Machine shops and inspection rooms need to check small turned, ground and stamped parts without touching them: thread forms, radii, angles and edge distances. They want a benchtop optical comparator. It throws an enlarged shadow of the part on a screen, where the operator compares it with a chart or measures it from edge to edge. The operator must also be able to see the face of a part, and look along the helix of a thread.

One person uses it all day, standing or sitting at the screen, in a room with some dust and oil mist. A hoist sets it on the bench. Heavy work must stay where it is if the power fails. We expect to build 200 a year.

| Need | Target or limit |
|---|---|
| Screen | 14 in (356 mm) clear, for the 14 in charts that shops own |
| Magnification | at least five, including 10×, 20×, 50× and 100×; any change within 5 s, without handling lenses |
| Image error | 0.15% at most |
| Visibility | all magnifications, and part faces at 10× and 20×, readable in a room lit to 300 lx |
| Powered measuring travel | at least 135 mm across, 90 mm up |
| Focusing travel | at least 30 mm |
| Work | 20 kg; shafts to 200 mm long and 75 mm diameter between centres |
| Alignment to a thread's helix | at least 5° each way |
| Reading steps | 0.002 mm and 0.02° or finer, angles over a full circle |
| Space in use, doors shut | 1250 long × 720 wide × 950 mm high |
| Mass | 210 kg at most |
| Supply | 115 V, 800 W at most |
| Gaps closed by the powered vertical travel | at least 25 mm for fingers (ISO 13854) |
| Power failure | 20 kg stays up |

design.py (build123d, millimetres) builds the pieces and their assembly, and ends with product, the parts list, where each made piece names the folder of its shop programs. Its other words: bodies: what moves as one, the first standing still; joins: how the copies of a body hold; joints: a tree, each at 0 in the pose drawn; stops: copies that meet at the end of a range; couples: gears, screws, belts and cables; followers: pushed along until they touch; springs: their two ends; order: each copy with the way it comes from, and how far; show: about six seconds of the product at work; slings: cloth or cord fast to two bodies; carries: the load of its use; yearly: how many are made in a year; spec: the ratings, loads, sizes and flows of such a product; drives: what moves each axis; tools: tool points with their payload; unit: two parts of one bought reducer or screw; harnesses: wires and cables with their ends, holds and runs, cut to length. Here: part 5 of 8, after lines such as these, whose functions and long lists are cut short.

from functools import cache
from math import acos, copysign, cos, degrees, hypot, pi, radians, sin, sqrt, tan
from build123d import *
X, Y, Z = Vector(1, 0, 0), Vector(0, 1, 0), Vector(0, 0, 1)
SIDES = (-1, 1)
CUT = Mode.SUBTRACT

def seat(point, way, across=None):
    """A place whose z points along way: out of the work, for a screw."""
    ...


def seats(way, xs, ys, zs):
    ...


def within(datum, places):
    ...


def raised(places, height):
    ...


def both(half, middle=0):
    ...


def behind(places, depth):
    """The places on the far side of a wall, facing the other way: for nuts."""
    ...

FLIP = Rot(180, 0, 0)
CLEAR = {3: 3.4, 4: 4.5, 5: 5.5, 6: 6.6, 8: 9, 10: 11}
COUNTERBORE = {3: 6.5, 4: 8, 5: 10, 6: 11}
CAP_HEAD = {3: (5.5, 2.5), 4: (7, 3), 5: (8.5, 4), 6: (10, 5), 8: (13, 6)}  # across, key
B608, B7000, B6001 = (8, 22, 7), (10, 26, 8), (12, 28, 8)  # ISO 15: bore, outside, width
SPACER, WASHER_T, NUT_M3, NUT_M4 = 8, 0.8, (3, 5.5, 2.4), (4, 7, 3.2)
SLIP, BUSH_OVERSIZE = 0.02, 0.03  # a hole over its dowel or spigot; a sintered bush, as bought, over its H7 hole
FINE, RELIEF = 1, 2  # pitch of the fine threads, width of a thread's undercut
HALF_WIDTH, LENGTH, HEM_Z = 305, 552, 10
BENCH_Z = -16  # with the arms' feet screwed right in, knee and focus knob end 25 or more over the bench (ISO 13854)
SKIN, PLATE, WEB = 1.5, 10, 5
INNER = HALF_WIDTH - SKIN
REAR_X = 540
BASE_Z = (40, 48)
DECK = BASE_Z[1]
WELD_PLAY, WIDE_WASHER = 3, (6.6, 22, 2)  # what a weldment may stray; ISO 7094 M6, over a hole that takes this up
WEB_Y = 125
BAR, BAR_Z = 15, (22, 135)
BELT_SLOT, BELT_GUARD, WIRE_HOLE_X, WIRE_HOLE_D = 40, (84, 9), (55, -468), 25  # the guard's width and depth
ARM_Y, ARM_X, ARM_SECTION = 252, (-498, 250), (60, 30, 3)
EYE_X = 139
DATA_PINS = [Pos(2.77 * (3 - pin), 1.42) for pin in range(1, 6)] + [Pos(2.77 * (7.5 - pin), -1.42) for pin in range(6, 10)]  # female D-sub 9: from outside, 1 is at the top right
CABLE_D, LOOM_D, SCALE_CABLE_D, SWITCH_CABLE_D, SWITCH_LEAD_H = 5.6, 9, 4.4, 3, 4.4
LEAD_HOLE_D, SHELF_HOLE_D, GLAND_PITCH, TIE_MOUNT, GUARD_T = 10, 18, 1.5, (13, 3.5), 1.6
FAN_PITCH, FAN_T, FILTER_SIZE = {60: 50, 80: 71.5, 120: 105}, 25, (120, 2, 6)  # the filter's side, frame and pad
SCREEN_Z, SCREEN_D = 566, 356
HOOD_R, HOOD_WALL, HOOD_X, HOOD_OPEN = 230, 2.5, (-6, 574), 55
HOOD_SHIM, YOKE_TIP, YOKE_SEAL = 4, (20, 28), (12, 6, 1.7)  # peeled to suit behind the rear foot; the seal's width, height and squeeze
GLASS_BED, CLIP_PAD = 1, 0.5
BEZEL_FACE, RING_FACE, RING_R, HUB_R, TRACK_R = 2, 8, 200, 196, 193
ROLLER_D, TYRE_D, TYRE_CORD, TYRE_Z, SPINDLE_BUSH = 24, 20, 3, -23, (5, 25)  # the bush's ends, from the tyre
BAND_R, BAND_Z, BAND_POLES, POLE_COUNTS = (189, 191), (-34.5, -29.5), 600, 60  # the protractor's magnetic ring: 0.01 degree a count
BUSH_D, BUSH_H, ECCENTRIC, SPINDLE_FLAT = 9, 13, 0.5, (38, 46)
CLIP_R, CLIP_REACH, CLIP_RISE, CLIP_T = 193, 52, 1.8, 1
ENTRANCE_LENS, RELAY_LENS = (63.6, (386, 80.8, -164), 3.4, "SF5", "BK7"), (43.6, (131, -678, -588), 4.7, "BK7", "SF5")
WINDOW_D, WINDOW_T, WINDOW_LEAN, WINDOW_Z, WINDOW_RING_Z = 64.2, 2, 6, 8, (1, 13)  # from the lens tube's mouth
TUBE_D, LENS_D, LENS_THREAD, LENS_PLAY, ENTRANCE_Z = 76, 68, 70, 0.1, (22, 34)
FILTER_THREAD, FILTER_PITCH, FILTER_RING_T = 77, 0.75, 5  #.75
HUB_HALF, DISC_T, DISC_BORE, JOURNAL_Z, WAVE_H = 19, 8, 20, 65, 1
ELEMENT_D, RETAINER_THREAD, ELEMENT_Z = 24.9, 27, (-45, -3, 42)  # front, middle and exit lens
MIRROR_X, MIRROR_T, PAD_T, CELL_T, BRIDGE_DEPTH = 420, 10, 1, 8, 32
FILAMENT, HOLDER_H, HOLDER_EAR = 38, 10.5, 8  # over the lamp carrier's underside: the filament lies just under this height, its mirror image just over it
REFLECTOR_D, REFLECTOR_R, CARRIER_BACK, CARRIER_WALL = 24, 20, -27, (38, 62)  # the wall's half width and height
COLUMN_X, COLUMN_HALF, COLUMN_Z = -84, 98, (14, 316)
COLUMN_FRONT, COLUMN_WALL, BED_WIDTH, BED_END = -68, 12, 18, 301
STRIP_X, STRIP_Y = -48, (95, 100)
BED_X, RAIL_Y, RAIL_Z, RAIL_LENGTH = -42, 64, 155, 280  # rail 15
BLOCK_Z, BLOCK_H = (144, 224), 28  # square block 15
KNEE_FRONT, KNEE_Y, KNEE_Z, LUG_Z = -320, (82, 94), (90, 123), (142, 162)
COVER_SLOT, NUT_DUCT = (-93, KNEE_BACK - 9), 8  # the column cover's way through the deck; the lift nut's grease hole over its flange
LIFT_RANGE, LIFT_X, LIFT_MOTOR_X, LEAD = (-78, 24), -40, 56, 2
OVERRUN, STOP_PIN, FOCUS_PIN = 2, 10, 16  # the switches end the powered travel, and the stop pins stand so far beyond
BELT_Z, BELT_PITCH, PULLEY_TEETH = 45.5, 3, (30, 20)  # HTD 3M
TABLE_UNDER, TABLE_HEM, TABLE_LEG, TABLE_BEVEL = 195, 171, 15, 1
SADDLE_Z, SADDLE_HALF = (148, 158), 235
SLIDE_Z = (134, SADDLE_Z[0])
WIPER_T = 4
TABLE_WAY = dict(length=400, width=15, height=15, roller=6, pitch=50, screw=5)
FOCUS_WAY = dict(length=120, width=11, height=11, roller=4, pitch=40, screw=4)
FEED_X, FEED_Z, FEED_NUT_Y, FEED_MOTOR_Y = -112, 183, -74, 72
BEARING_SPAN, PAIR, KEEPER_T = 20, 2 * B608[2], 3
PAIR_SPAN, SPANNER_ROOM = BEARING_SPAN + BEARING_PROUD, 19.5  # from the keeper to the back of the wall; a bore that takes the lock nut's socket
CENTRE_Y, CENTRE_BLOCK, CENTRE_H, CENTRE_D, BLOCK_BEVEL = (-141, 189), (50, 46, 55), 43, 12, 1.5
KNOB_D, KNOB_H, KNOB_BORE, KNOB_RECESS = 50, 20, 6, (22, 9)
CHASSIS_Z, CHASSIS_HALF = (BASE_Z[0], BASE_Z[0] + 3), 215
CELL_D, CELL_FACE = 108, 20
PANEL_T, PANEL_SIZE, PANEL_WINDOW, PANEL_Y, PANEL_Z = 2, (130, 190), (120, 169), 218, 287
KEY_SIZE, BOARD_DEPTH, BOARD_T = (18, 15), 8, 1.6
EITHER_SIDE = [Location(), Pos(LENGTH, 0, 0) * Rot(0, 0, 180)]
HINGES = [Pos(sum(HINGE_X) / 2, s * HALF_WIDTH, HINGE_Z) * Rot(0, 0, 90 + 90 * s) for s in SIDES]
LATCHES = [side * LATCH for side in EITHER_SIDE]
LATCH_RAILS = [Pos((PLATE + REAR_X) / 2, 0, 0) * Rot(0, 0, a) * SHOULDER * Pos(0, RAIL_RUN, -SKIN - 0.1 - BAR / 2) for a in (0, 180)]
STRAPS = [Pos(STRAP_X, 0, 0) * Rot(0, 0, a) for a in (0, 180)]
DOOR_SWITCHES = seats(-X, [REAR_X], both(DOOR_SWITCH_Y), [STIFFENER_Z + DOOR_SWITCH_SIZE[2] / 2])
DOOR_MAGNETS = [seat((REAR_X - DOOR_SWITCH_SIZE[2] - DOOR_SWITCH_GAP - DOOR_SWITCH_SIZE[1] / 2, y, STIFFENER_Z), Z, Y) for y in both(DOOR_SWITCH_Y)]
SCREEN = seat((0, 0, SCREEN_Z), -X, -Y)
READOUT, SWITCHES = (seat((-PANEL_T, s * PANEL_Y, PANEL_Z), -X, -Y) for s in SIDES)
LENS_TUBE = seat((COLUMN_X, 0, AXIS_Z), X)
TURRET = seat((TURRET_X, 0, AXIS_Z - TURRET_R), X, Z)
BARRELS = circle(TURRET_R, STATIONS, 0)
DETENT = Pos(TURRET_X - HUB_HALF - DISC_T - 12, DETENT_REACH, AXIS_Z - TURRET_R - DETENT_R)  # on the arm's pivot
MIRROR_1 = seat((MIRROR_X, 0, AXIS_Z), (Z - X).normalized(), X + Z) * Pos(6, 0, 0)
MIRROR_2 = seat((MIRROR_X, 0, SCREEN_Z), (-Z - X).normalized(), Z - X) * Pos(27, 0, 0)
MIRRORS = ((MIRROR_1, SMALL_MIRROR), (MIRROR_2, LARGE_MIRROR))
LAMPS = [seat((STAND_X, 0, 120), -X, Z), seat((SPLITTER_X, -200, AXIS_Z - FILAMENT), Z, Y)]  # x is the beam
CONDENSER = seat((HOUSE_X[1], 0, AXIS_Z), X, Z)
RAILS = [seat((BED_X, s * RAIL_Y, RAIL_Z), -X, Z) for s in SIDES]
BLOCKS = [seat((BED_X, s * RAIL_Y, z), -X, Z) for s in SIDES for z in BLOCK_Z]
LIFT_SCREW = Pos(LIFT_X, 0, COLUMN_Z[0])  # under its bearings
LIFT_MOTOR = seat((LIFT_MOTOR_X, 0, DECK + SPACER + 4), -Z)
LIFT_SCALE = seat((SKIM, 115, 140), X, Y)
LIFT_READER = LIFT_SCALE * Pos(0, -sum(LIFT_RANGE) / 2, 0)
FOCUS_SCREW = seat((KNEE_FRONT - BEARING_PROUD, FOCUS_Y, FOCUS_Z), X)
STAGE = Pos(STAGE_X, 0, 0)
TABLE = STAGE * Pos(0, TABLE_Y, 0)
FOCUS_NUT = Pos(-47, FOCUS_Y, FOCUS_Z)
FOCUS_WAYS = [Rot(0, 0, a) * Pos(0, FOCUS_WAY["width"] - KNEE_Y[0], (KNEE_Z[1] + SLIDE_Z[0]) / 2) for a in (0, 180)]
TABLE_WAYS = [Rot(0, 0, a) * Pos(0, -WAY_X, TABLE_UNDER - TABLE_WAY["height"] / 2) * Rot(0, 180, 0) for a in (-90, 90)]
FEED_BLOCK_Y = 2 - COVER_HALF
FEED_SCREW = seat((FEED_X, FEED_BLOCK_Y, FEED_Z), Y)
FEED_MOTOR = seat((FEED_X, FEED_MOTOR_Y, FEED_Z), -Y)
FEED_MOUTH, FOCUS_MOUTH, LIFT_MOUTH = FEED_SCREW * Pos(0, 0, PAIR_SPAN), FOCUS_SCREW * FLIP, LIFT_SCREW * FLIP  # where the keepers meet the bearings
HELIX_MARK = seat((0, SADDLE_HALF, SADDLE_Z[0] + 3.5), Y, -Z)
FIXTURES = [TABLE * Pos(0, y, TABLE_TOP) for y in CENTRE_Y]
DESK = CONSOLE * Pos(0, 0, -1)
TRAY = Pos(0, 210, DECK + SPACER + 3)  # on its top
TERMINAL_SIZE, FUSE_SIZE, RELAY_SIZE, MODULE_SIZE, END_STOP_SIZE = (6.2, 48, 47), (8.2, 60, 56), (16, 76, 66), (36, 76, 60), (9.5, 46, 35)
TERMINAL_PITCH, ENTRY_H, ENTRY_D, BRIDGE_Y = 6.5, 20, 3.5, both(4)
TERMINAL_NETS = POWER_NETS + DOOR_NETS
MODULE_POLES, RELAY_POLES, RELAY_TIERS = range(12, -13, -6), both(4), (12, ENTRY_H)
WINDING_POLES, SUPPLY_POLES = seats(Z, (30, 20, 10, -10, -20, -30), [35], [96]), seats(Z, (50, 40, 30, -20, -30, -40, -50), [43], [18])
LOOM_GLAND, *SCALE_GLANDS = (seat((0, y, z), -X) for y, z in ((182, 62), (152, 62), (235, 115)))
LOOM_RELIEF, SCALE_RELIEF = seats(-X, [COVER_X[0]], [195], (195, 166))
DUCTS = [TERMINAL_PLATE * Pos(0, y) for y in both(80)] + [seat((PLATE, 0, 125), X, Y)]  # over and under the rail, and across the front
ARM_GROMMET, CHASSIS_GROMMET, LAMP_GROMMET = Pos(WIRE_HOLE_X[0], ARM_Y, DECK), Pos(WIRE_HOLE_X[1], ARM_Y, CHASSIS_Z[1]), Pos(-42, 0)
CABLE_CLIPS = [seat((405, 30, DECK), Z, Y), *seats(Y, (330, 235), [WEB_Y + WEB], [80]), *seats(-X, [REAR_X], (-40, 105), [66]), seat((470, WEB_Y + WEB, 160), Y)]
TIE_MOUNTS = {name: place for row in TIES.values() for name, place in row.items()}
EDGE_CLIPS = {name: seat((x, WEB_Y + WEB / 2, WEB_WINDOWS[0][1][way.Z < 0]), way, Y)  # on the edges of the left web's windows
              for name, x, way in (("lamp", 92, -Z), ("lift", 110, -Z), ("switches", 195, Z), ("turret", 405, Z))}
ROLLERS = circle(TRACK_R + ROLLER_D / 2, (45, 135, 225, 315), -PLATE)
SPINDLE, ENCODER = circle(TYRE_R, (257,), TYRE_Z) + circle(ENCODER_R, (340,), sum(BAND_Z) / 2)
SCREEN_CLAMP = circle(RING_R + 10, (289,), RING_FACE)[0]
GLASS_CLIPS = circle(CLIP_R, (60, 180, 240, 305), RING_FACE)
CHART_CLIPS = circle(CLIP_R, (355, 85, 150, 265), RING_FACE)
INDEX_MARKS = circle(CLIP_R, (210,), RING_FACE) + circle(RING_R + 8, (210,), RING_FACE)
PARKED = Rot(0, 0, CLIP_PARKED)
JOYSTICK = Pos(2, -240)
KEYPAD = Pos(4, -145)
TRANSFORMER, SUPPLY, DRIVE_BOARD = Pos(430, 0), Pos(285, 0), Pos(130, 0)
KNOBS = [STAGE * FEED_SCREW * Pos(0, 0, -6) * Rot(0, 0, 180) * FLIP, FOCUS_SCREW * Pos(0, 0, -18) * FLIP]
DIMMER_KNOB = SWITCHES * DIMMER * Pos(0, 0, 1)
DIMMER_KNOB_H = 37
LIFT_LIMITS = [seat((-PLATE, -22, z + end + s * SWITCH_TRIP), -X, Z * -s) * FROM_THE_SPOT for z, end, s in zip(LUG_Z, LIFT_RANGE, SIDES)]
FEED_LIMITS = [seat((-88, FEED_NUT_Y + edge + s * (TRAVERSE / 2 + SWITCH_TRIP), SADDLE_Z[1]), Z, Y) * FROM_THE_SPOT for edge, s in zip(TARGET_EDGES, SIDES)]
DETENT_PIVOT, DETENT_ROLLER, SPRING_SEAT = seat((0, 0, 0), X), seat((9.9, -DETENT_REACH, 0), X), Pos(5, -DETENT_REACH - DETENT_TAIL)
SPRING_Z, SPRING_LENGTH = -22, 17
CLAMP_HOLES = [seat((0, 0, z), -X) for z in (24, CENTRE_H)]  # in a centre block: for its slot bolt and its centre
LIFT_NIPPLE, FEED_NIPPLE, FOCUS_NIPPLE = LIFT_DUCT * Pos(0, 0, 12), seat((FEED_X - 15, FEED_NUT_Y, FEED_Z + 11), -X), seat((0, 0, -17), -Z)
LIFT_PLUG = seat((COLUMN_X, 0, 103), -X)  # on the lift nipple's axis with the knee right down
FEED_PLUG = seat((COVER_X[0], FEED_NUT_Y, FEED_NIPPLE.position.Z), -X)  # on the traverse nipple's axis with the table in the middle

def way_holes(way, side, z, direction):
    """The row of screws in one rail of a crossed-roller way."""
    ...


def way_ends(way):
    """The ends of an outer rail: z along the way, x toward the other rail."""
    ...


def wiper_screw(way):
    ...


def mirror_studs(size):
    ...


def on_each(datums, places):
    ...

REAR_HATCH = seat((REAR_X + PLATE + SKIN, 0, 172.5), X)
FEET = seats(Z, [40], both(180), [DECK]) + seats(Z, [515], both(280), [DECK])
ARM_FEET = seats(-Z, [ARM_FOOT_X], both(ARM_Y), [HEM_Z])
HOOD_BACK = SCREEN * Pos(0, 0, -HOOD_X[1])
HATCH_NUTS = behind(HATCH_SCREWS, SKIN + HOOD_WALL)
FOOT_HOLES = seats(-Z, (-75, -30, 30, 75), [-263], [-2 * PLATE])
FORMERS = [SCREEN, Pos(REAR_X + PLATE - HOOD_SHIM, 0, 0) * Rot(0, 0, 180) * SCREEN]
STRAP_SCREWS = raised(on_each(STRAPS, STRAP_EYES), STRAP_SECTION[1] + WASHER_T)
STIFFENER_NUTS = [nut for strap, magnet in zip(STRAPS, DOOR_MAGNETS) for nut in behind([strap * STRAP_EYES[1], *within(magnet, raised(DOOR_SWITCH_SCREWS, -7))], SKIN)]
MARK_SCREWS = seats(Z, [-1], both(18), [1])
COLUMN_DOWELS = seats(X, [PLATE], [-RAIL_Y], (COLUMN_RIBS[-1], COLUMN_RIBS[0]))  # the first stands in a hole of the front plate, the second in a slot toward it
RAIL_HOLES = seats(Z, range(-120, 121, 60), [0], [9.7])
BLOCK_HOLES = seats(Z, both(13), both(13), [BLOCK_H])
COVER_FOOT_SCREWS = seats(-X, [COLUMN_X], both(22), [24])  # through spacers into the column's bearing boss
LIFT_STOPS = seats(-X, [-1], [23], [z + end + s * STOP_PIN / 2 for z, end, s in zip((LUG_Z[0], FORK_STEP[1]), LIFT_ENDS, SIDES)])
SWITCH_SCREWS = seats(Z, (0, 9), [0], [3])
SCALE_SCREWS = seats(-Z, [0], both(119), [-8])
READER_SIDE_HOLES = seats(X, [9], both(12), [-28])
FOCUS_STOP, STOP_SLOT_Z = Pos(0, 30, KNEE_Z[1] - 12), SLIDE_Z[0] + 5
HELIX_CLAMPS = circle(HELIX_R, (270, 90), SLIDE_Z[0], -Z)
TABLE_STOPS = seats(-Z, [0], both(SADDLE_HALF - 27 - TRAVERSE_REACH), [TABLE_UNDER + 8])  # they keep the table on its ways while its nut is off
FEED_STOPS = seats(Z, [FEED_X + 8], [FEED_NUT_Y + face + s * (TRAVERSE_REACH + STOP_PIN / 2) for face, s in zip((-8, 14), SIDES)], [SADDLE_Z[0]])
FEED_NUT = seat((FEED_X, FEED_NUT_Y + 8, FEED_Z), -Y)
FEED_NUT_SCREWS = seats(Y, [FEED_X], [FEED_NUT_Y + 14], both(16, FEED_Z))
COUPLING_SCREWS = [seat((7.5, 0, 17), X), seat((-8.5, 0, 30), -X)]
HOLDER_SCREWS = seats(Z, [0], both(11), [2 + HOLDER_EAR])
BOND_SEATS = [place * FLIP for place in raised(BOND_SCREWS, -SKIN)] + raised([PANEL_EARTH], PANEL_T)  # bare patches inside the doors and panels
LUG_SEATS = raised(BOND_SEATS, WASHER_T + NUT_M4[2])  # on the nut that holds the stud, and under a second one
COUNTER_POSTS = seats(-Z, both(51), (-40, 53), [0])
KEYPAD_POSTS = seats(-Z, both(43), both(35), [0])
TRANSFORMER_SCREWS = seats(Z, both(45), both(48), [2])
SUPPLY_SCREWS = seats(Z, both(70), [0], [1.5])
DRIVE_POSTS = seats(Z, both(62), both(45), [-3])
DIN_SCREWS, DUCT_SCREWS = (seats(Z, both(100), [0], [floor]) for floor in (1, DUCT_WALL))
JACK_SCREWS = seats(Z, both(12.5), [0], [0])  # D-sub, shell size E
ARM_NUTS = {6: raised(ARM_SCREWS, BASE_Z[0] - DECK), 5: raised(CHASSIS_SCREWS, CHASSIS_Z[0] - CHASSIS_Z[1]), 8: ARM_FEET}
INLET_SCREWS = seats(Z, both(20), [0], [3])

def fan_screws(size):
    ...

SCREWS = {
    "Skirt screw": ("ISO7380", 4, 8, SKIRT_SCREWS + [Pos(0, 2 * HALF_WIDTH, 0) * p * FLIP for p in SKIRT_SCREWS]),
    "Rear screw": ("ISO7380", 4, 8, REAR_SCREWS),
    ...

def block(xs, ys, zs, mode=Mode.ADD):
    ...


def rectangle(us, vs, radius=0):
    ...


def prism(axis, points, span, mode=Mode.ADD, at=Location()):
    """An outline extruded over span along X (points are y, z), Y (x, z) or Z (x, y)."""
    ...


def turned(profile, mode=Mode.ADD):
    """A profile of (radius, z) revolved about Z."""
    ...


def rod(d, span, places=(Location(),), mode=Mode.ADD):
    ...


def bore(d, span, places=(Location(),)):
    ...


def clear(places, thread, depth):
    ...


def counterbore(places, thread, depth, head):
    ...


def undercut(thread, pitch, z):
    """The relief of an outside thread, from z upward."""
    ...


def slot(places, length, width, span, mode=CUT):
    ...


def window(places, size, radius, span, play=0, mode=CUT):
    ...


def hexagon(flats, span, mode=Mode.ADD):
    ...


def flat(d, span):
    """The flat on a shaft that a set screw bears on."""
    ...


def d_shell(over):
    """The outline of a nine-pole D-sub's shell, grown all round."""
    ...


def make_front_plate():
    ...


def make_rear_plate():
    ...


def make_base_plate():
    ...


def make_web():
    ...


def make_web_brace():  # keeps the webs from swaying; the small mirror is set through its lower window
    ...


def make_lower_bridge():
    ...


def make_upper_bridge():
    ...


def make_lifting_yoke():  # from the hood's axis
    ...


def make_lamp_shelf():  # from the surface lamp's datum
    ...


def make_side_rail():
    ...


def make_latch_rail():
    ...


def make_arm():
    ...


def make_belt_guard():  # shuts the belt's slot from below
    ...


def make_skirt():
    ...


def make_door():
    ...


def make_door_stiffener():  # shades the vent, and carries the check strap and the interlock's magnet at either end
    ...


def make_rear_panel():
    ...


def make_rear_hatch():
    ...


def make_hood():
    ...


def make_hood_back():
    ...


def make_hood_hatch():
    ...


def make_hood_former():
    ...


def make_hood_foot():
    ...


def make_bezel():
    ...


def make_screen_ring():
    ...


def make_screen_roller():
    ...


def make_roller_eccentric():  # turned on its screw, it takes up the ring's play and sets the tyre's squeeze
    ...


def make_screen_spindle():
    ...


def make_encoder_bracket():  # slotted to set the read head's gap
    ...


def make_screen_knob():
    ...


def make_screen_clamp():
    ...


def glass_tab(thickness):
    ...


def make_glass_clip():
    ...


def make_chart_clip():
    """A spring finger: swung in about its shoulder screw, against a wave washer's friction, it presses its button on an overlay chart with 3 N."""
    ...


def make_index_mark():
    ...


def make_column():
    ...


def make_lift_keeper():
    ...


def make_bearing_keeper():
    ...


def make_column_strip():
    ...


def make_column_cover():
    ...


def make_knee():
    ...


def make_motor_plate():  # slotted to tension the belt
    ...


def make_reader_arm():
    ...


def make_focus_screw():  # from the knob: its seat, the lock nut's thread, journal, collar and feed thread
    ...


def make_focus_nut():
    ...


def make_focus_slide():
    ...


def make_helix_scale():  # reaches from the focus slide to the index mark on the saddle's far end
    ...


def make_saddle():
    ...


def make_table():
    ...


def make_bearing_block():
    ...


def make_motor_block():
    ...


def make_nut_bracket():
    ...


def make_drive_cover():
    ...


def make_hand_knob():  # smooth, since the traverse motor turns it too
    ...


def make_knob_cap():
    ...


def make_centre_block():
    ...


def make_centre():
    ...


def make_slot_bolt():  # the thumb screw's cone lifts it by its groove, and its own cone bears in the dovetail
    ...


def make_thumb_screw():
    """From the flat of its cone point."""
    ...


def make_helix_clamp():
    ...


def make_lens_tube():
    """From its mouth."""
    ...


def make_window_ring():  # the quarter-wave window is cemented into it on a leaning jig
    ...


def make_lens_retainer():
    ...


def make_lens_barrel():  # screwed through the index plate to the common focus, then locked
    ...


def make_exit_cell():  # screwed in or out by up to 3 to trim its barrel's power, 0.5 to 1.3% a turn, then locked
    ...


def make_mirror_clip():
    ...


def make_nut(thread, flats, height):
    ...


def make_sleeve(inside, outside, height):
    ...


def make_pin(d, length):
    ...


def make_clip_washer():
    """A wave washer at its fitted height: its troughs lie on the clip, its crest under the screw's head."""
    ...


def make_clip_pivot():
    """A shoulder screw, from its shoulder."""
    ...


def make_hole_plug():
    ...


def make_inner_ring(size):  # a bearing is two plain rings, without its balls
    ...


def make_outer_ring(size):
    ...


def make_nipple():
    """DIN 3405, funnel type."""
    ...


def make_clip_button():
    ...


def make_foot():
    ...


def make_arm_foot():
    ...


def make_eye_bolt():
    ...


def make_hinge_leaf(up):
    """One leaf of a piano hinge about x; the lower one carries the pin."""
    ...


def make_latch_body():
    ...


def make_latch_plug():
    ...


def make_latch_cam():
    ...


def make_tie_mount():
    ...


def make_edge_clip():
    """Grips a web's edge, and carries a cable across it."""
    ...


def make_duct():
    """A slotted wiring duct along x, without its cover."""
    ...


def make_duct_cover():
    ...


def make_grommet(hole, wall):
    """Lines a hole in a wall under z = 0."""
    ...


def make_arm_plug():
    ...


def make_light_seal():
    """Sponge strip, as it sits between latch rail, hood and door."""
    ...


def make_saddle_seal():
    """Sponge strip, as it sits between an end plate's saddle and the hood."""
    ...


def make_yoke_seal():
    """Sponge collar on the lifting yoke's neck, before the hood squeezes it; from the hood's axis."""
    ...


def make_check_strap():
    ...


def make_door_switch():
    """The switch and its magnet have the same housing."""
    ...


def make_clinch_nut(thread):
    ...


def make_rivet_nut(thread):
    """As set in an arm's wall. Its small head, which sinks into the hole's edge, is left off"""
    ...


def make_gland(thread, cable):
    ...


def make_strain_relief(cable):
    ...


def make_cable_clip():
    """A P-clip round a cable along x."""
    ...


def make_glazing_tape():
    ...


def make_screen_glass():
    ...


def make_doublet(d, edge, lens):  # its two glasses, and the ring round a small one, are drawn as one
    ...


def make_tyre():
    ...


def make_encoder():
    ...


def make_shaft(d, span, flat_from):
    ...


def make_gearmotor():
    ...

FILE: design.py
def rail_section(play):
    half = [(7.5, 0), (7.5, 4), (5, 6.5), (5, 8.5), (7.5, 11), (7.5, 13.5), (6, 15 + play)]
    return [(y + play, z) for y, z in half] + [(-y - play, z) for y, z in half[::-1]]


def make_lift_rail():
    with BuildPart() as part:
        prism("X", rail_section(0), both(RAIL_LENGTH / 2))
        bore(4.5, (0, -10), RAIL_HOLES)
        bore(7.5, (0, 6), RAIL_HOLES)
    return part.part


def make_lift_block():
    with BuildPart() as part:
        block(both(20), both(17), (4.3, BLOCK_H))
        block(both(30.5), both(16.5), (4.8, BLOCK_H - 1))
        prism("X", rail_section(0.05), both(31), CUT)
        bore(4, (0, -6.5), BLOCK_HOLES)
    return part.part


def make_way_rail(way, side):
    """Half a crossed-roller way along x. The outer rail (-1) stands on -z and carries the rollers' strip; the inner one hangs from +z."""
    span, half = both(way["length"] / 2), way["height"] / 2
    tip = way["roller"] / sqrt(2)
    with BuildPart() as part:
        prism("X", [(side * y, side * z) for y, z in ((0.2, 0.5 - half), (way["width"], 0.5 - half), (way["width"], half), (0.2, half))], span)
        vee = tip + 0.03 * side
        prism("X", [(vee, 0), (0, vee), (-vee, 0), (0, -vee)], span, CUT)
        if side < 0:
            prism("X", [(tip, 0), (0, tip), (-tip, 0), (0, -tip)], both(way["length"] * 0.39))
            holes = way_holes(way, side, half - 0.7 - way["screw"], Z)
            bore(way["screw"] + 0.3, (0, -way["height"]), holes)
            bore(CAP_HEAD[way["screw"]][0] + 0.5, (0, way["height"]), holes)
            bore(3, (0, -11), on_each(way_ends(way), [wiper_screw(way)]))
        else:
            bore(way["screw"] + 1, both(half), way_holes(way, side, 0, Z))
    return part.part


def make_way_wiper(way):
    """An end piece: it keeps the rollers in, and its felt nose wipes and oils the other rail's track."""
    half, tip = way["height"] / 2 - 1, way["roller"] / sqrt(2)
    side = [(-way["width"] + 0.5, half), (-0.2, half), (-0.2, tip - 0.2), (0.2, tip - 0.2)]
    with BuildPart() as part:
        prism("Z", side + [(tip, 0)] + [(x, -y) for x, y in side[::-1]], (0, WIPER_T))
        clear([wiper_screw(way)], 3, WIPER_T)
    return part.part


def make_lift_screw():  # the lead screws and their nuts are drawn without their threads
    pulley, top = (z - LIFT_SCREW.position.Z for z in (BELT_Z, LUG_Z[1] + LIFT_RANGE[1]))
    with BuildPart() as part:
        turned([(0, -6), (5, -6), (5, 16), (6, 16), (6, pulley + 7.5), (8, pulley + 7.5), (8, top), (0, top)])
        undercut(10, FINE, 0)
        flat(12, both(4.5, pulley))
    return part.part


def make_lift_nut():
    with BuildPart() as part:
        turned([(8.05, -8), (22, -8), (22, 0), (12, 0), (12, 20), (8.05, 20)])
        bore(4, (-8, 0), seats(Z, [0], both(17), [0]))
        bore(3, (0, 12), [seat((0, 0, NUT_DUCT), -X)])
    return part.part


def pulley_radius(teeth):
    return (BELT_PITCH * teeth / pi - 0.76) / 2


def make_pulley(teeth, shaft):  # without its teeth
    r = pulley_radius(teeth)
    with BuildPart() as part:
        turned([(shaft / 2, -6), (r + 2, -6), (r + 2, -5), (r, -5), (r, 5), (r + 2, 5), (r + 2, 6), (shaft / 2 + 2, 6), (shaft / 2 + 2, 7.5), (shaft / 2, 7.5)])
        bore(3, (0, 20), [seat((0, 0, 0), X)])
    return part.part


def make_belt():  # without its teeth
    span = LIFT_MOTOR_X - LIFT_X
    large, small = (pulley_radius(teeth) for teeth in PULLEY_TEETH)
    lean = acos((large - small) / span)
    with BuildPart() as part:
        with BuildSketch():
            for over, mode in ((1.2, Mode.ADD), (0, CUT)):
                a, b = large + over, small + over
                with BuildLine():
                    first = ThreePointArc((a * cos(lean), a * sin(lean)), (-a, 0), (a * cos(lean), -a * sin(lean)))
                    second = ThreePointArc((span + b * cos(lean), -b * sin(lean)), (span + b, 0), (span + b * cos(lean), b * sin(lean)))
                    Line(first @ 1, second @ 0)
                    Line(second @ 1, first @ 0)
                make_face(mode=mode)
        extrude(amount=4.5, both=True)
    return part.part


def make_traverse_screw():
    end = FEED_MOTOR_Y - FEED_BLOCK_Y - 25
    with BuildPart() as part:
        turned([(0, -22), (KNOB_BORE / 2, -22), (KNOB_BORE / 2, -1), (4, -1), (4, PAIR_SPAN), (6, PAIR_SPAN), (6, end - 14), (4, end - 14), (4, end), (0, end)])
        undercut(8, FINE, PAIR_SPAN - PAIR)
        flat(KNOB_BORE, (-22, -9))
        flat(8, (end - 10, end))
    return part.part


def make_traverse_nut():
    with BuildPart() as part:
        rod(22, (0, 16))
        window([Location()], (22, 41), 6, (-6, 0), mode=Mode.ADD)
        bore(12.1, (-6, 16))
        turned(rectangle((10, 11), both(2, 8)), CUT)
        bore(3, (0, 11), [seat((0, 0, 8), X)])
        clear(within(FEED_NUT.inverse(), FEED_NUT_SCREWS), 3, 6)
    return part.part


def make_coupling():
    with BuildPart() as part:
        turned([(3, 12), (9.5, 12), (9.5, 36), (4, 36), (4, 24), (3, 24)])
        bore(3, (-7, 3), COUPLING_SCREWS)
    return part.part


def make_scale():
    """Along y, hanging from z = 0."""
    with BuildPart() as part:
        block(both(9), both(113), (-18, 0))
        block(both(9), both(125), (-8, 0))
        block(both(1.6), both(108), (-18, -14), CUT)
        block(both(5.1), both(108), (-14.1, -5), CUT)
        clear(SCALE_SCREWS, 4, 8)
    return part.part


def make_reader():
    low = SADDLE_Z[1] - TABLE_UNDER
    with BuildPart() as part:
        block(both(9), both(29), (low, -19))
        block(both(1.5), both(20), (-19, -14))
        block(both(5), both(20), (-14, -5.1))
        bore(3, (0, 7.5), seats(Z, [0], both(22), [low]))
        bore(3, (0, -7.5), READER_SIDE_HOLES)
    return part.part


@cache
def make_limit_switch():
    with BuildPart() as part:
        block(both(14), both(5), (0, 6))
        counterbore(SWITCH_SCREWS, 3, 3, 3)
    return part.part


def make_lamp_holder():
    with BuildPart() as part:
        rod(15, (0, HOLDER_H))
        slot([Rot(0, 0, 90)], 31, 12, (0, HOLDER_EAR), Mode.ADD)
        bore(3.2, (0, -HOLDER_H), HOLDER_SCREWS)
        bore(1.25, (HOLDER_H - 8, HOLDER_H), seats(Z, [0], both(6.35 / 2), [0]))  # G6.35
    return part.part


def make_lamp():
    with BuildPart() as part:
        turned([(0, 10), (6.5, 10, 2), (6.5, 38, 5), (1.5, 39), (1, 42), (0, 42)])
        block(both(2), both(6), (0, 11))
        rod(1.25, (-7.5, 0), seats(Z, [0], both(6.35 / 2), [0]))
    return part.part


def make_reflector():
    """A hollow mirror about the filament, from its back."""
    with BuildPart() as part:
        rod(REFLECTOR_D, (0, 10.5))
        with Locations((0, 0, -CARRIER_BACK)):
            Sphere(REFLECTOR_R, mode=CUT)
        bore(3, (0, 5))
    return part.part


def make_fan(size):
    with BuildPart() as part:
        window([Location()], (size, size), 5, (0, FAN_T), mode=Mode.ADD)
        bore(size - 4, (0, FAN_T))
        block(both(size / 2 - 1), both(2), (0, 3))
        block(both(2), both(size / 2 - 1), (0, 3))
        rod(size * 0.4, (0, 4))
        rod(8, (0, 20))
        clear(fan_screws(size), 3, FAN_T)
    return part.part


def make_fan_rotor(size):
    with BuildPart() as part:
        rod(size * 0.4, (4.1, 23))
        with Locations(*[Rot(0, 0, k * 360 / 7) * Pos(size * 0.3, 0, 14) * Rot(40, 0, 0) for k in range(7)]):
            Box(size * 0.28, size * 0.2, 1.2)
        bore(8.1, (4, 20.1))
    return part.part


def make_fan_guard(size):
    span = (FAN_T, FAN_T + GUARD_T)
    with BuildPart() as part:
        for r in range(12, size // 2, 9):
            turned(rectangle(both(GUARD_T / 2, r), span))
        slot([Rot(0, 0, 45), Rot(0, 0, -45)], 1.25 * size, 2 * GUARD_T, span, Mode.ADD)
        rod(8, (0, GUARD_T), fan_screws(size))
        bore(CLEAR[3], (0, GUARD_T), fan_screws(size))
    return part.part


def make_filter_frame():
    side, frame, _ = FILTER_SIZE
    with BuildPart() as part:
        window([Location()], (side, side), 5, (0, frame), mode=Mode.ADD)
        bore(side - 4, (0, frame))
        clear(fan_screws(side), 3, FAN_T)
    return part.part


def make_filter_pad():
    side, frame, pad = FILTER_SIZE
    with BuildPart() as part:
        window([Location()], (side, side), 5, (frame, frame + pad), mode=Mode.ADD)
        bore(COUNTERBORE[3], (0, -FAN_T), fan_screws(side))
    return part.part


def make_filter_cover():
    side, frame, pad = FILTER_SIZE
    top = frame + pad
    with BuildPart() as part:
        window([Location()], (side, side), 6.5, (0, top + 1.5), 3, Mode.ADD)
        window([Location()], (side, side), 5, (0, top))
        window(seats(Z, range(-42, 43, 28), range(-42, 43, 28), [top]), (25, 25), 2, (0, 1.5))
    return part.part


def make_joystick_base():
    with BuildPart() as part:
        turned([(0, -32), (18, -32), (18, 0), (26, 0), (26, 3, 1), (18.5, 3), (17, 5), (15, 5), (12, 1), (0, 1)])
        Sphere(8.05, mode=CUT)
        clear(within((DESK * JOYSTICK).inverse(), SCREWS["Joystick screw"][3]), 3, 3)
    return part.part


def make_joystick_lever():
    with BuildPart() as part:
        Sphere(8)
        turned([(0, 0), (3.5, 0), (3.5, 14), (5.5, 15), (11, 55, 20), (8, 63, 5), (0, 63)])
    return part.part


@cache
def make_key():
    with BuildPart() as part:
        block(both(6), both(6), (-BOARD_DEPTH, -4))
        window([Location()], KEY_SIZE, 1, (-4, 1.2), mode=Mode.ADD)
    return part.part


def make_send_key():
    with BuildPart() as part:
        block(both(6), both(6), (-BOARD_DEPTH, -4))
        turned([(0, -4), (11, -4), (11, 2, 1), (0, 2)])
    return part.part


def make_display(size):
    """A module on its pin header."""
    with BuildPart() as part:
        window([Location()], size, 1, (2.5 - BOARD_DEPTH, 0), mode=Mode.ADD)
        block(both(19), both(1.25), (-BOARD_DEPTH, 2.5 - BOARD_DEPTH))
    return part.part


def make_rocker():
    with BuildPart() as part:
        block(both(3.9), both(2.4), (-17.1, -11))
        block(both(9.5), both(6.35), (-11, 0))
        block(both(10.5), both(7.5), (0, 2))
        prism("Y", [(-8.3, 2), (8.3, 2), (8.3, 5.1), (-8.3, 3)], both(5))
    return part.part


def make_control_body():
    """A rotary switch or potentiometer, from the panel's face."""
    with BuildPart() as part:
        turned([(0, -22), (12, -22), (12, -PANEL_T), (5, -PANEL_T), (5, 6), (3.05, 6), (3.05, -12), (0, -12)])
    return part.part


def make_pointer_knob():
    with BuildPart() as part:
        turned([(10, 1), (14, 1), (13, 8), (10, 9), (10, 15), (0, 15), (0, 14.5), (3, 14.5), (3, 7), (10, 7)])
        prism("Z", [(-3.5, -12, 2), (3.5, -12, 2), (2, 14, 1), (-2, 14, 1)], (15, 21))
        bore(3, (0, 14), [seat((0, 0, 11), X)])
    return part.part


def make_pilot_lamp():
    with BuildPart() as part:
        turned([(0, -24), (5, -24), (5, 0), (10, 0), (9, 3), (6, 3), (5, 8, 3), (0, 8)])
    return part.part


def make_inlet():
    with BuildPart() as part:
        window([Location()], (50, 37), 4, (0, 3), mode=Mode.ADD)
        window([Location()], (28.5, 32.5), 2, (-42, 0), mode=Mode.ADD)
        prism("Z", [(-12.2, -3), (12.2, -3), (12.2, 8), (7, 13.5), (-7, 13.5), (-12.2, 8)], (-14, 3), CUT)  # IEC 60320 C14
        for x, y in ((-7, 3), (0, 7), (7, 3)):
            block(both(1, x), both(2, y), (-14, 0))
        clear(INLET_SCREWS, 3, 3)
    return part.part


def make_data_socket():
    """Nine-pole D-sub behind the panel, from the panel's face."""
    flange = -SKIN - 1
    with BuildPart() as part:
        window([Location()], (30.8, 12.5), 1, (flange, -SKIN), mode=Mode.ADD)
        prism("Z", d_shell(0), (flange - 8, 6 - SKIN))
        rod(5, (flange - 3, flange), JACK_SCREWS)
        bore(3, (0, flange - 3), JACK_SCREWS)
        bore(1.1, (0, 6), DATA_PINS)
    return part.part


def make_jack_screw():
    with BuildPart() as part:
        hexagon(4.7, (0, 4.5))
        rod(3, (-6, 0))
        bore(2.8, (1, 4.5))
    return part.part


def make_transformer():
    with BuildPart() as part:
        block(both(55), both(55), (0, 2))
        block(both(60), both(26), (2, 102))
        prism("Z", rectangle(both(39), both(46), 14), (22, 82))
        block(both(35), (26, 44), (82, 96))
        bore(ENTRY_D, (0, -8), WINDING_POLES)
        bore(5, (3, 9), on_each(WINDING_POLES, [seat((0, 0, -5), Y)]))
        rod(9, both(29), seats(Y, both(51), [0], (11, 93)))  # the core's bolts
        clear(TRANSFORMER_SCREWS, 5, 2)
    return part.part


def make_supply():
    with BuildPart() as part:
        block(both(75), both(20), (0, 1.5))
        prism("X", [(-48, 0), (48, 0), (48, 18), (36, 18), (36, 38), (-48, 38)], both(64))
        bore(ENTRY_D, (0, -8), SUPPLY_POLES)
        slot([seat((x, y, 38), Z, Y) for x in range(-54, 55, 9) for y in (-25, 13)], 30, 3, (-3, 0))
        clear(SUPPLY_SCREWS, 4, 1.5)
    return part.part


def make_terminal_rail():
    half = [(13.5, 0), (13.5, 6.5), (17.5, 6.5), (17.5, 7.5), (12.5, 7.5), (12.5, 1)]  # DIN rail 35 x 7.5
    with BuildPart() as part:
        prism("X", half + [(-y, z) for y, z in half[::-1]], both(116))
        clear(DIN_SCREWS, 4, 1)
    return part.part


def rail_unit(width, length, height, poles=(0,), tiers=(ENTRY_H,)):
    """A housing that clips on the rail, with a wire entry and a screw's well for each pole at both ends."""
    half = [(17.5, 7.5), (17.5, 6.5), (16.5, 6.5), (16.5, 4), (length / 2, 4), (length / 2, height * 0.7), (length / 4, height)]
    prism("X", half + [(-y, z) for y, z in half[::-1]], both(width / 2))
    for s in SIDES:
        bore(4, (0, height), seats(Z, poles, [s * (length / 2 - 6)], [ENTRY_H + 5]))
        if tiers:
            bore(ENTRY_D, (0, -8), seats(Y * s, poles, [s * length / 2], tiers))


@cache
def make_terminal():
    with BuildPart() as part:
        rail_unit(*TERMINAL_SIZE)
        bore(2, (0, -8), seats(Z, [0], BRIDGE_Y, [TERMINAL_SIZE[2]]))
    return part.part


def make_end_stop():
    with BuildPart() as part:
        rail_unit(*END_STOP_SIZE, tiers=())
    return part.part


def make_fuse_terminal():
    width, length, height = FUSE_SIZE
    with BuildPart() as part:
        rail_unit(width, length, 40)
        prism("X", [(-15, 40), (15, 40), (15, height - 4), (22, height - 4), (22, height), (-15, height, 4)], both(width / 2 - 0.6))  # the fuse's lever
    return part.part


def make_stop_relay():
    width, length, height = RELAY_SIZE
    with BuildPart() as part:
        rail_unit(width, length, 40, RELAY_POLES, RELAY_TIERS)
        window([Location()], (12.5, 29), 1, (40, height), mode=Mode.ADD)
    return part.part


def make_dimmer_module():
    width, length, height = MODULE_SIZE
    with BuildPart() as part:
        rail_unit(*MODULE_SIZE, MODULE_POLES)
        slot(seats(Z, [0], range(-15, 16, 5), [height]), width - 8, 2, (-3, 0))
    return part.part


def make_terminal_bridge(net):
    """A comb that joins the terminals of one net."""
    xs = [(TERMINAL_NETS.index(net) - k) * TERMINAL_PITCH for k, name in enumerate(TERMINAL_NETS) if name == net]
    with BuildPart() as part:
        block((xs[-1] - 3, 3), both(2), (0, 4))
        rod(2, (0, -7), seats(Z, xs, [0], [0]))
    return part.part


def make_stud():
    with BuildPart() as part:
        rod(6, (-40, 0))
    return part.part


SCREW_BEARINGS = [place * Pos(0, 0, z) for place in (STAGE * FEED_MOUTH * Pos(0, 0, -PAIR), FOCUS_SCREW) for z in (0, B608[2])]
LIFT_BEARINGS = [LIFT_SCREW * Pos(0, 0, z) for z in (0, B7000[2])]
TURRET_BEARINGS = [TURRET * Pos(0, 0, z) for z in (-JOURNAL_Z - B6001[2], JOURNAL_Z)]
STUDS = [at * place for at, size in MIRRORS for place in mirror_studs(size)]
SPACERS = [place for name, grip in (("Motor plate", 4), ("Tray", 3), ("Cell", 5), ("Terminal plate", 3)) for place in raised(SCREWS[f"{name} screw"][3], -grip - SPACER)]

POSTS = within(READOUT, COUNTER_POSTS) + within(DESK * KEYPAD, KEYPAD_POSTS) + within(TRAY * DRIVE_BOARD, DRIVE_POSTS)
FRONT_SEATS, MIDDLE_SEATS, EXIT_SEATS = (raised(within(TURRET, BARRELS), z) for z in ELEMENT_Z)
FILTER_SEAT = CONDENSER * Pos(0, 0, CELL_FACE + SPACER + FILTER_RING_T)
NIPPLES = [LIFT_NIPPLE, STAGE * FOCUS_NUT * FOCUS_NIPPLE, TABLE * FEED_NIPPLE]
DETENT_SPRING = DETENT * SPRING_SEAT * Pos(0, 0, SPRING_Z)  # coil springs and wave washers are drawn as sleeves of their fitted size

if __name__ == "__main__":
    web, side_rail, latch_rail, arm, skirt, door, former = make_web(), make_side_rail(), make_latch_rail(), make_arm(), make_skirt(), make_door(), make_hood_former()
    fixed_leaf, door_leaf, roller, barrel, mirror_clip = make_hinge_leaf(0), make_hinge_leaf(1), make_screen_roller(), make_lens_barrel(), make_mirror_clip()
    motor_shaft, retainer, exit_cell = make_shaft(6, (-15, 22), 4), make_lens_retainer(), make_exit_cell()
    assembly = Compound(children=[
        Location() * make_base_plate(),  # Base plate
        Location() * make_front_plate(),  # Front plate
        Location() * make_rear_plate(),  # Rear plate
        *[Pos(0, y, 0) * web for y in (-WEB_Y - WEB, WEB_Y)],  # Web
        Location() * make_web_brace(),  # Web brace
        MIRROR_1 * Pos(0, 0, -BRIDGE_DEPTH) * make_lower_bridge(),  # Lower bridge
        MIRROR_2 * Pos(0, 0, -BRIDGE_DEPTH) * make_upper_bridge(),  # Upper bridge
        Pos(EYE_X, 0, SCREEN_Z) * make_lifting_yoke(),  # Lifting yoke
        LAMPS[1] * make_lamp_shelf(),  # Lamp shelf
        *[Pos(0, y, z) * side_rail for y in both(INNER - BAR / 2) for z in BAR_Z],  # Side rail
        *[place * latch_rail for place in LATCH_RAILS],  # Latch rail
        *[Pos(0, y, 0) * arm for y in both(ARM_Y)],  # Arm
        *[place * make_rivet_nut(6) for place in ARM_NUTS[6]],  # Arm rivet nut
        *[place * make_rivet_nut(5) for place in ARM_NUTS[5]],  # Chassis rivet nut
        *[place * make_foot() for place in raised(FEET, BENCH_Z - DECK)],  # Levelling foot
        *[place * make_nut(10, 16, 8.4) for place in FEET],  # Foot nut
        *[place * make_rivet_nut(8) for place in ARM_FEET],  # Foot rivet nut
        *[place * make_arm_foot() for place in behind(ARM_FEET, BENCH_Z - HEM_Z)],  # Arm foot
        *[place * make_nut(8, 13, 6.8) for place in ARM_FEET],  # Arm foot nut
        *[seat((ARM_X[1], y, HEM_Z + ARM_SECTION[1] / 2), X) * make_arm_plug() for y in both(ARM_Y)],  # Arm plug
        ARM_GROMMET * make_grommet(WIRE_HOLE_D, DECK - BASE_Z[0] + ARM_SECTION[2]),  # Arm grommet
        CHASSIS_GROMMET * make_grommet(WIRE_HOLE_D, CHASSIS_Z[1] - BASE_Z[0] + ARM_SECTION[2]),  # Chassis grommet
        Location() * make_belt_guard(),  # Belt guard
        *[Pos(0, y, 0) * skirt for y in (-HALF_WIDTH, INNER)],  # Skirt
        *[side * door for side in EITHER_SIDE],  # Door
        *[side * make_door_stiffener() for side in EITHER_SIDE],  # Door stiffener
        *[place * make_clinch_nut(4) for place in STIFFENER_NUTS],  # Clinch nut M4
        *[place * make_check_strap() for place in STRAPS],  # Check strap
        *[place * make_sleeve(4.3, 9, WASHER_T) for place in raised(STRAP_SCREWS, -WASHER_T)],  # Strap washer
        *[place * make_door_switch() for place in DOOR_SWITCHES],  # Door switch
        *[place * make_door_switch() for place in DOOR_MAGNETS],  # Door magnet
        *[Pos((PLATE + REAR_X) / 2, 0, 0) * Rot(0, 0, a) * make_light_seal() for a in (0, 180)],  # Light seal
        *[place * fixed_leaf for place in HINGES],  # Fixed leaf
        *[place * door_leaf for place in HINGES],  # Door leaf
        *[place * make_latch_body() for place in LATCHES],  # Latch body
        *[place * make_latch_plug() for place in LATCHES],  # Latch plug
        *[place * make_nut(16, 24, 8) for place in raised(LATCHES, -SKIN - 8)],  # Latch nut
        *[place * make_latch_cam() for place in raised(LATCHES, -SKIN - BAR - 0.2)],  # Latch cam
        *[place * make_sleeve(4.3, 8, WASHER_T) for place in BOND_SEATS],  # Bond lock washer
        *[place * make_nut(*NUT_M4) for place in raised(BOND_SEATS, WASHER_T)],  # Bond nut
        *[place * make_sleeve(4.3, 9, WASHER_T) for place in LUG_SEATS],  # Lug washer
        *[place * make_nut(*NUT_M4) for place in raised(LUG_SEATS, WASHER_T)],  # Lug nut
        Location() * make_rear_panel(),  # Rear panel
        REAR_HATCH * make_rear_hatch(),  # Rear hatch
        LOOM_GLAND * make_gland(16, LOOM_D),  # Loom gland
        *[place * make_gland(12, SCALE_CABLE_D) for place in SCALE_GLANDS],  # Scale gland
        *[place * make_tie_mount() for place in TIE_MOUNTS.values()],  # Tie mount
        *[place * make_edge_clip() for place in EDGE_CLIPS.values()],  # Edge clip
        *[place * make_cable_clip() for place in CABLE_CLIPS],  # Cable clip
        *[place * make_duct() for place in DUCTS],  # Duct
        *[place * make_duct_cover() for place in DUCTS],  # Duct cover
        SCREEN * make_hood(),  # Hood
        HOOD_BACK * make_hood_back(),  # Hood back
        *[HOOD_BACK * place * make_clinch_nut(4) for place in HATCH_NUTS],  # Clinch nut M4
        HOOD_BACK * make_hood_hatch(),  # Hood hatch
        *[place * former for place in FORMERS],  # Hood former
        *[place * make_hood_foot() for place in FORMERS],  # Hood foot
        *[place * make_sleeve(*WIDE_WASHER) for place in on_each(FORMERS, FOOT_HOLES)],  # Wide washer M6
        *[FORMERS[1] * place * make_sleeve(*WIDE_WASHER[:2], HOOD_SHIM) for place in behind(FOOT_HOLES, PLATE)],  # Hood shim
        *[Pos(x, 0, 0) * SCREEN * make_saddle_seal() for x in (0, REAR_X)],  # Saddle seal
        Pos(EYE_X, 0, SCREEN_Z) * make_yoke_seal(),  # Yoke seal
        Pos(EYE_X, 0, SCREEN_Z + HOOD_R) * make_eye_bolt(),  # Eye bolt

        SCREEN * make_bezel(),  # Bezel
        SCREEN * make_screen_ring(),  # Screen ring
        SCREEN * Pos(0, 0, RING_FACE) * make_screen_glass(),  # Screen glass
        SCREEN * Pos(0, 0, RING_FACE) * make_glazing_tape(),  # Glazing tape
        *[SCREEN * place * glass_tab(CLIP_PAD) for place in GLASS_CLIPS],  # Clip pad
        *[SCREEN * place * make_glass_clip() for place in raised(GLASS_CLIPS, CLIP_PAD)],  # Glass clip
        *[SCREEN * place * PARKED * make_chart_clip() for place in CHART_CLIPS],  # Chart clip
        *[SCREEN * place * PARKED * Pos(0, CLIP_REACH, CLIP_RISE + CLIP_T) * make_clip_button() for place in CHART_CLIPS],  # Clip button
        *[SCREEN * place * make_clip_washer() for place in raised(CHART_CLIPS, CLIP_T)],  # Clip washer
        *[SCREEN * place * make_clip_pivot() for place in CHART_CLIPS],  # Clip pivot
        *[SCREEN * place * make_index_mark() for place in INDEX_MARKS],  # Index mark
        *[SCREEN * INDEX_MARKS[1] * place * make_sleeve(3.2, 6, 6) for place in raised(MARK_SCREWS, -7)],  # Mark spacer
        *[SCREEN * place * roller for place in ROLLERS],  # Screen roller
        *[SCREEN * place * make_roller_eccentric() for place in ROLLERS],  # Roller eccentric
        SCREEN * SPINDLE * Pos(0, 0, SPINDLE_BUSH[0]) * make_sleeve(6, BUSH_D + BUSH_OVERSIZE, SPINDLE_BUSH[1] - SPINDLE_BUSH[0]),  # Spindle bush
        SCREEN * SPINDLE * make_screen_spindle(),  # Screen spindle
        SCREEN * SPINDLE * make_screen_knob(),  # Screen knob
        SCREEN * SPINDLE * make_tyre(),  # Tyre
        SCREEN * SCREEN_CLAMP * make_screen_clamp(),  # Screen clamp
        SCREEN * ENCODER * make_encoder_bracket(),  # Encoder bracket
        SCREEN * ENCODER * make_encoder(),  # Encoder
        SCREEN * Pos(0, 0, BAND_Z[0]) * make_sleeve(2 * BAND_R[0], 2 * BAND_R[1], BAND_Z[1] - BAND_Z[0]),  # Encoder ring

        Location() * make_column(),  # Column
        *[place * FLIP * make_pin(8, 24) for place in COLUMN_DOWELS],  # Column dowel
        *[Pos(0, y, 0) * make_column_strip() for y in (-STRIP_Y[1], STRIP_Y[0])],  # Column strip
        Location() * make_column_cover(),  # Column cover
        *[place * make_sleeve(4.3, 8, COLUMN_FRONT - COLUMN_X - 2) for place in behind(COVER_FOOT_SCREWS, 2)],  # Cover spacer
        *[place * make_hole_plug() for place in (LIFT_PLUG, STAGE * FEED_PLUG)],  # Hole plug
        *[place * make_lift_rail() for place in RAILS],  # Lift rail
        *[place * make_lift_block() for place in BLOCKS],  # Lift block
        *[place * make_pin(STOP_PIN, 24) for place in LIFT_STOPS],  # Lift stop
        *[place * make_limit_switch() for place in LIFT_LIMITS],  # Lift limit switch
        LIFT_SCREW * make_lift_screw(),  # Lift screw
        Pos(LIFT_X, 0, LUG_Z[0]) * make_lift_nut(),  # Lift nut
        *[place * make_inner_ring(B7000) for place in LIFT_BEARINGS],  # Lift bearing inner
        *[place * make_outer_ring(B7000) for place in LIFT_BEARINGS],  # Lift bearing outer
        LIFT_SCREW * Pos(0, 0, -5) * make_nut(10, 16, 5),  # Lift lock nut
        LIFT_MOUTH * make_lift_keeper(),  # Lift keeper
        Pos(LIFT_X, 0, BELT_Z) * make_pulley(PULLEY_TEETH[0], 12),  # Screw pulley
        Pos(LIFT_MOTOR_X, 0, BELT_Z) * make_pulley(PULLEY_TEETH[1], 6),  # Motor pulley
        Pos(LIFT_X, 0, BELT_Z) * make_belt(),  # Lift belt
        LIFT_MOTOR * make_motor_plate(),  # Motor plate
        LIFT_MOTOR * make_gearmotor(),  # Lift motor
        LIFT_MOTOR * motor_shaft,  # Lift motor shaft
        Location() * make_knee(),  # Knee
        *[place * make_nipple() for place in NIPPLES],  # Grease nipple
        LIFT_SCALE * make_scale(),  # Lift scale
        LIFT_READER * make_reader(),  # Lift reader
        Location() * make_reader_arm(),  # Reader arm

        *[STAGE * place * make_way_rail(FOCUS_WAY, -1) for place in FOCUS_WAYS],  # Knee rail
        *[STAGE * place * make_way_rail(FOCUS_WAY, 1) for place in FOCUS_WAYS],  # Slide rail
        *[STAGE * place * make_way_wiper(FOCUS_WAY) for place in on_each(FOCUS_WAYS, way_ends(FOCUS_WAY))],  # Knee wiper
        STAGE * FOCUS_STOP * make_pin(FOCUS_PIN, 26),  # Focus stop
        FOCUS_SCREW * make_focus_screw(),  # Focus screw
        STAGE * FOCUS_NUT * make_focus_nut(),  # Focus nut
        STAGE * make_focus_slide(),  # Focus slide
        STAGE * Pos(0, 0, SLIDE_Z[0] - 0.5) * make_pin(12, 24),  # Helix pivot
        *[STAGE * place * make_helix_clamp() for place in HELIX_CLAMPS],  # Helix clamp
        STAGE * make_helix_scale(),  # Helix scale
        STAGE * HELIX_MARK * make_index_mark(),  # Index mark
        STAGE * make_saddle(),  # Saddle
        *[STAGE * place * make_pin(STOP_PIN, 20) for place in FEED_STOPS],  # Feed stop
        *[STAGE * place * make_way_rail(TABLE_WAY, 1) for place in TABLE_WAYS],  # Saddle rail
        *[TABLE * place * make_way_rail(TABLE_WAY, -1) for place in TABLE_WAYS],  # Table rail
        *[TABLE * place * make_way_wiper(TABLE_WAY) for place in on_each(TABLE_WAYS, way_ends(TABLE_WAY))],  # Table wiper
        TABLE * make_table(),  # Table
        *[TABLE * place * make_pin(8, 40) for place in TABLE_STOPS],  # Table stop
        TABLE * Pos(0, 0, TABLE_UNDER) * make_scale(),  # Table scale
        STAGE * Pos(0, 0, TABLE_UNDER) * make_reader(),  # Table reader
        *[STAGE * place * make_limit_switch() for place in FEED_LIMITS],  # Traverse limit switch
        STAGE * make_bearing_block(),  # Bearing block
        STAGE * make_motor_block(),  # Motor block
        STAGE * FEED_SCREW * Rot(0, 0, 180) * make_traverse_screw(),  # Traverse screw
        TABLE * FEED_NUT * make_traverse_nut(),  # Traverse nut
        TABLE * make_nut_bracket(),  # Nut bracket
        *[place * make_inner_ring(B608) for place in SCREW_BEARINGS],  # Screw bearing inner
        *[place * make_outer_ring(B608) for place in SCREW_BEARINGS],  # Screw bearing outer
        *[place * make_nut(8, 13, 4) for place in raised(SCREW_BEARINGS[::2], -4)],  # Lock nut
        *[place * make_bearing_keeper() for place in (STAGE * FEED_MOUTH, FOCUS_MOUTH)],  # Bearing keeper
        STAGE * FEED_MOTOR * make_coupling(),  # Coupling
        STAGE * FEED_MOTOR * make_gearmotor(),  # Traverse motor
        STAGE * FEED_MOTOR * motor_shaft,  # Traverse motor shaft
        STAGE * make_drive_cover(),  # Drive cover
        STAGE * LOOM_RELIEF * make_strain_relief(LOOM_D),  # Loom strain relief
        STAGE * SCALE_RELIEF * make_strain_relief(SCALE_CABLE_D),  # Scale strain relief
        *[place * make_hand_knob() for place in KNOBS],  # Hand knob
        *[place * make_knob_cap() for place in raised(KNOBS, KNOB_H) + raised([DIMMER_KNOB], DIMMER_KNOB_H)],  # Knob cap
        *[place * make_centre_block() for place in FIXTURES],  # Centre block
        *[place * seat((0, 0, CENTRE_H), Y * -s) * make_centre() for place, s in zip(FIXTURES, SIDES)],  # Centre
        *[place * make_slot_bolt() for place in FIXTURES],  # Slot bolt
        *[place * make_thumb_screw() for place in on_each(FIXTURES, [CLAMP_HOLES[0] * Pos(0, 0, 3.5), CLAMP_HOLES[1] * Pos(0, 0, CENTRE_D / 2)])],  # Thumb screw

        LENS_TUBE * make_lens_tube(),  # Lens tube
        LENS_TUBE * Pos(0, 0, ENTRANCE_Z[0]) * make_doublet(LENS_D, ENTRANCE_Z[1] - ENTRANCE_Z[0], ENTRANCE_LENS),  # Entrance lens
        LENS_TUBE * Pos(0, 0, WINDOW_RING_Z[0]) * make_window_ring(),  # Window ring
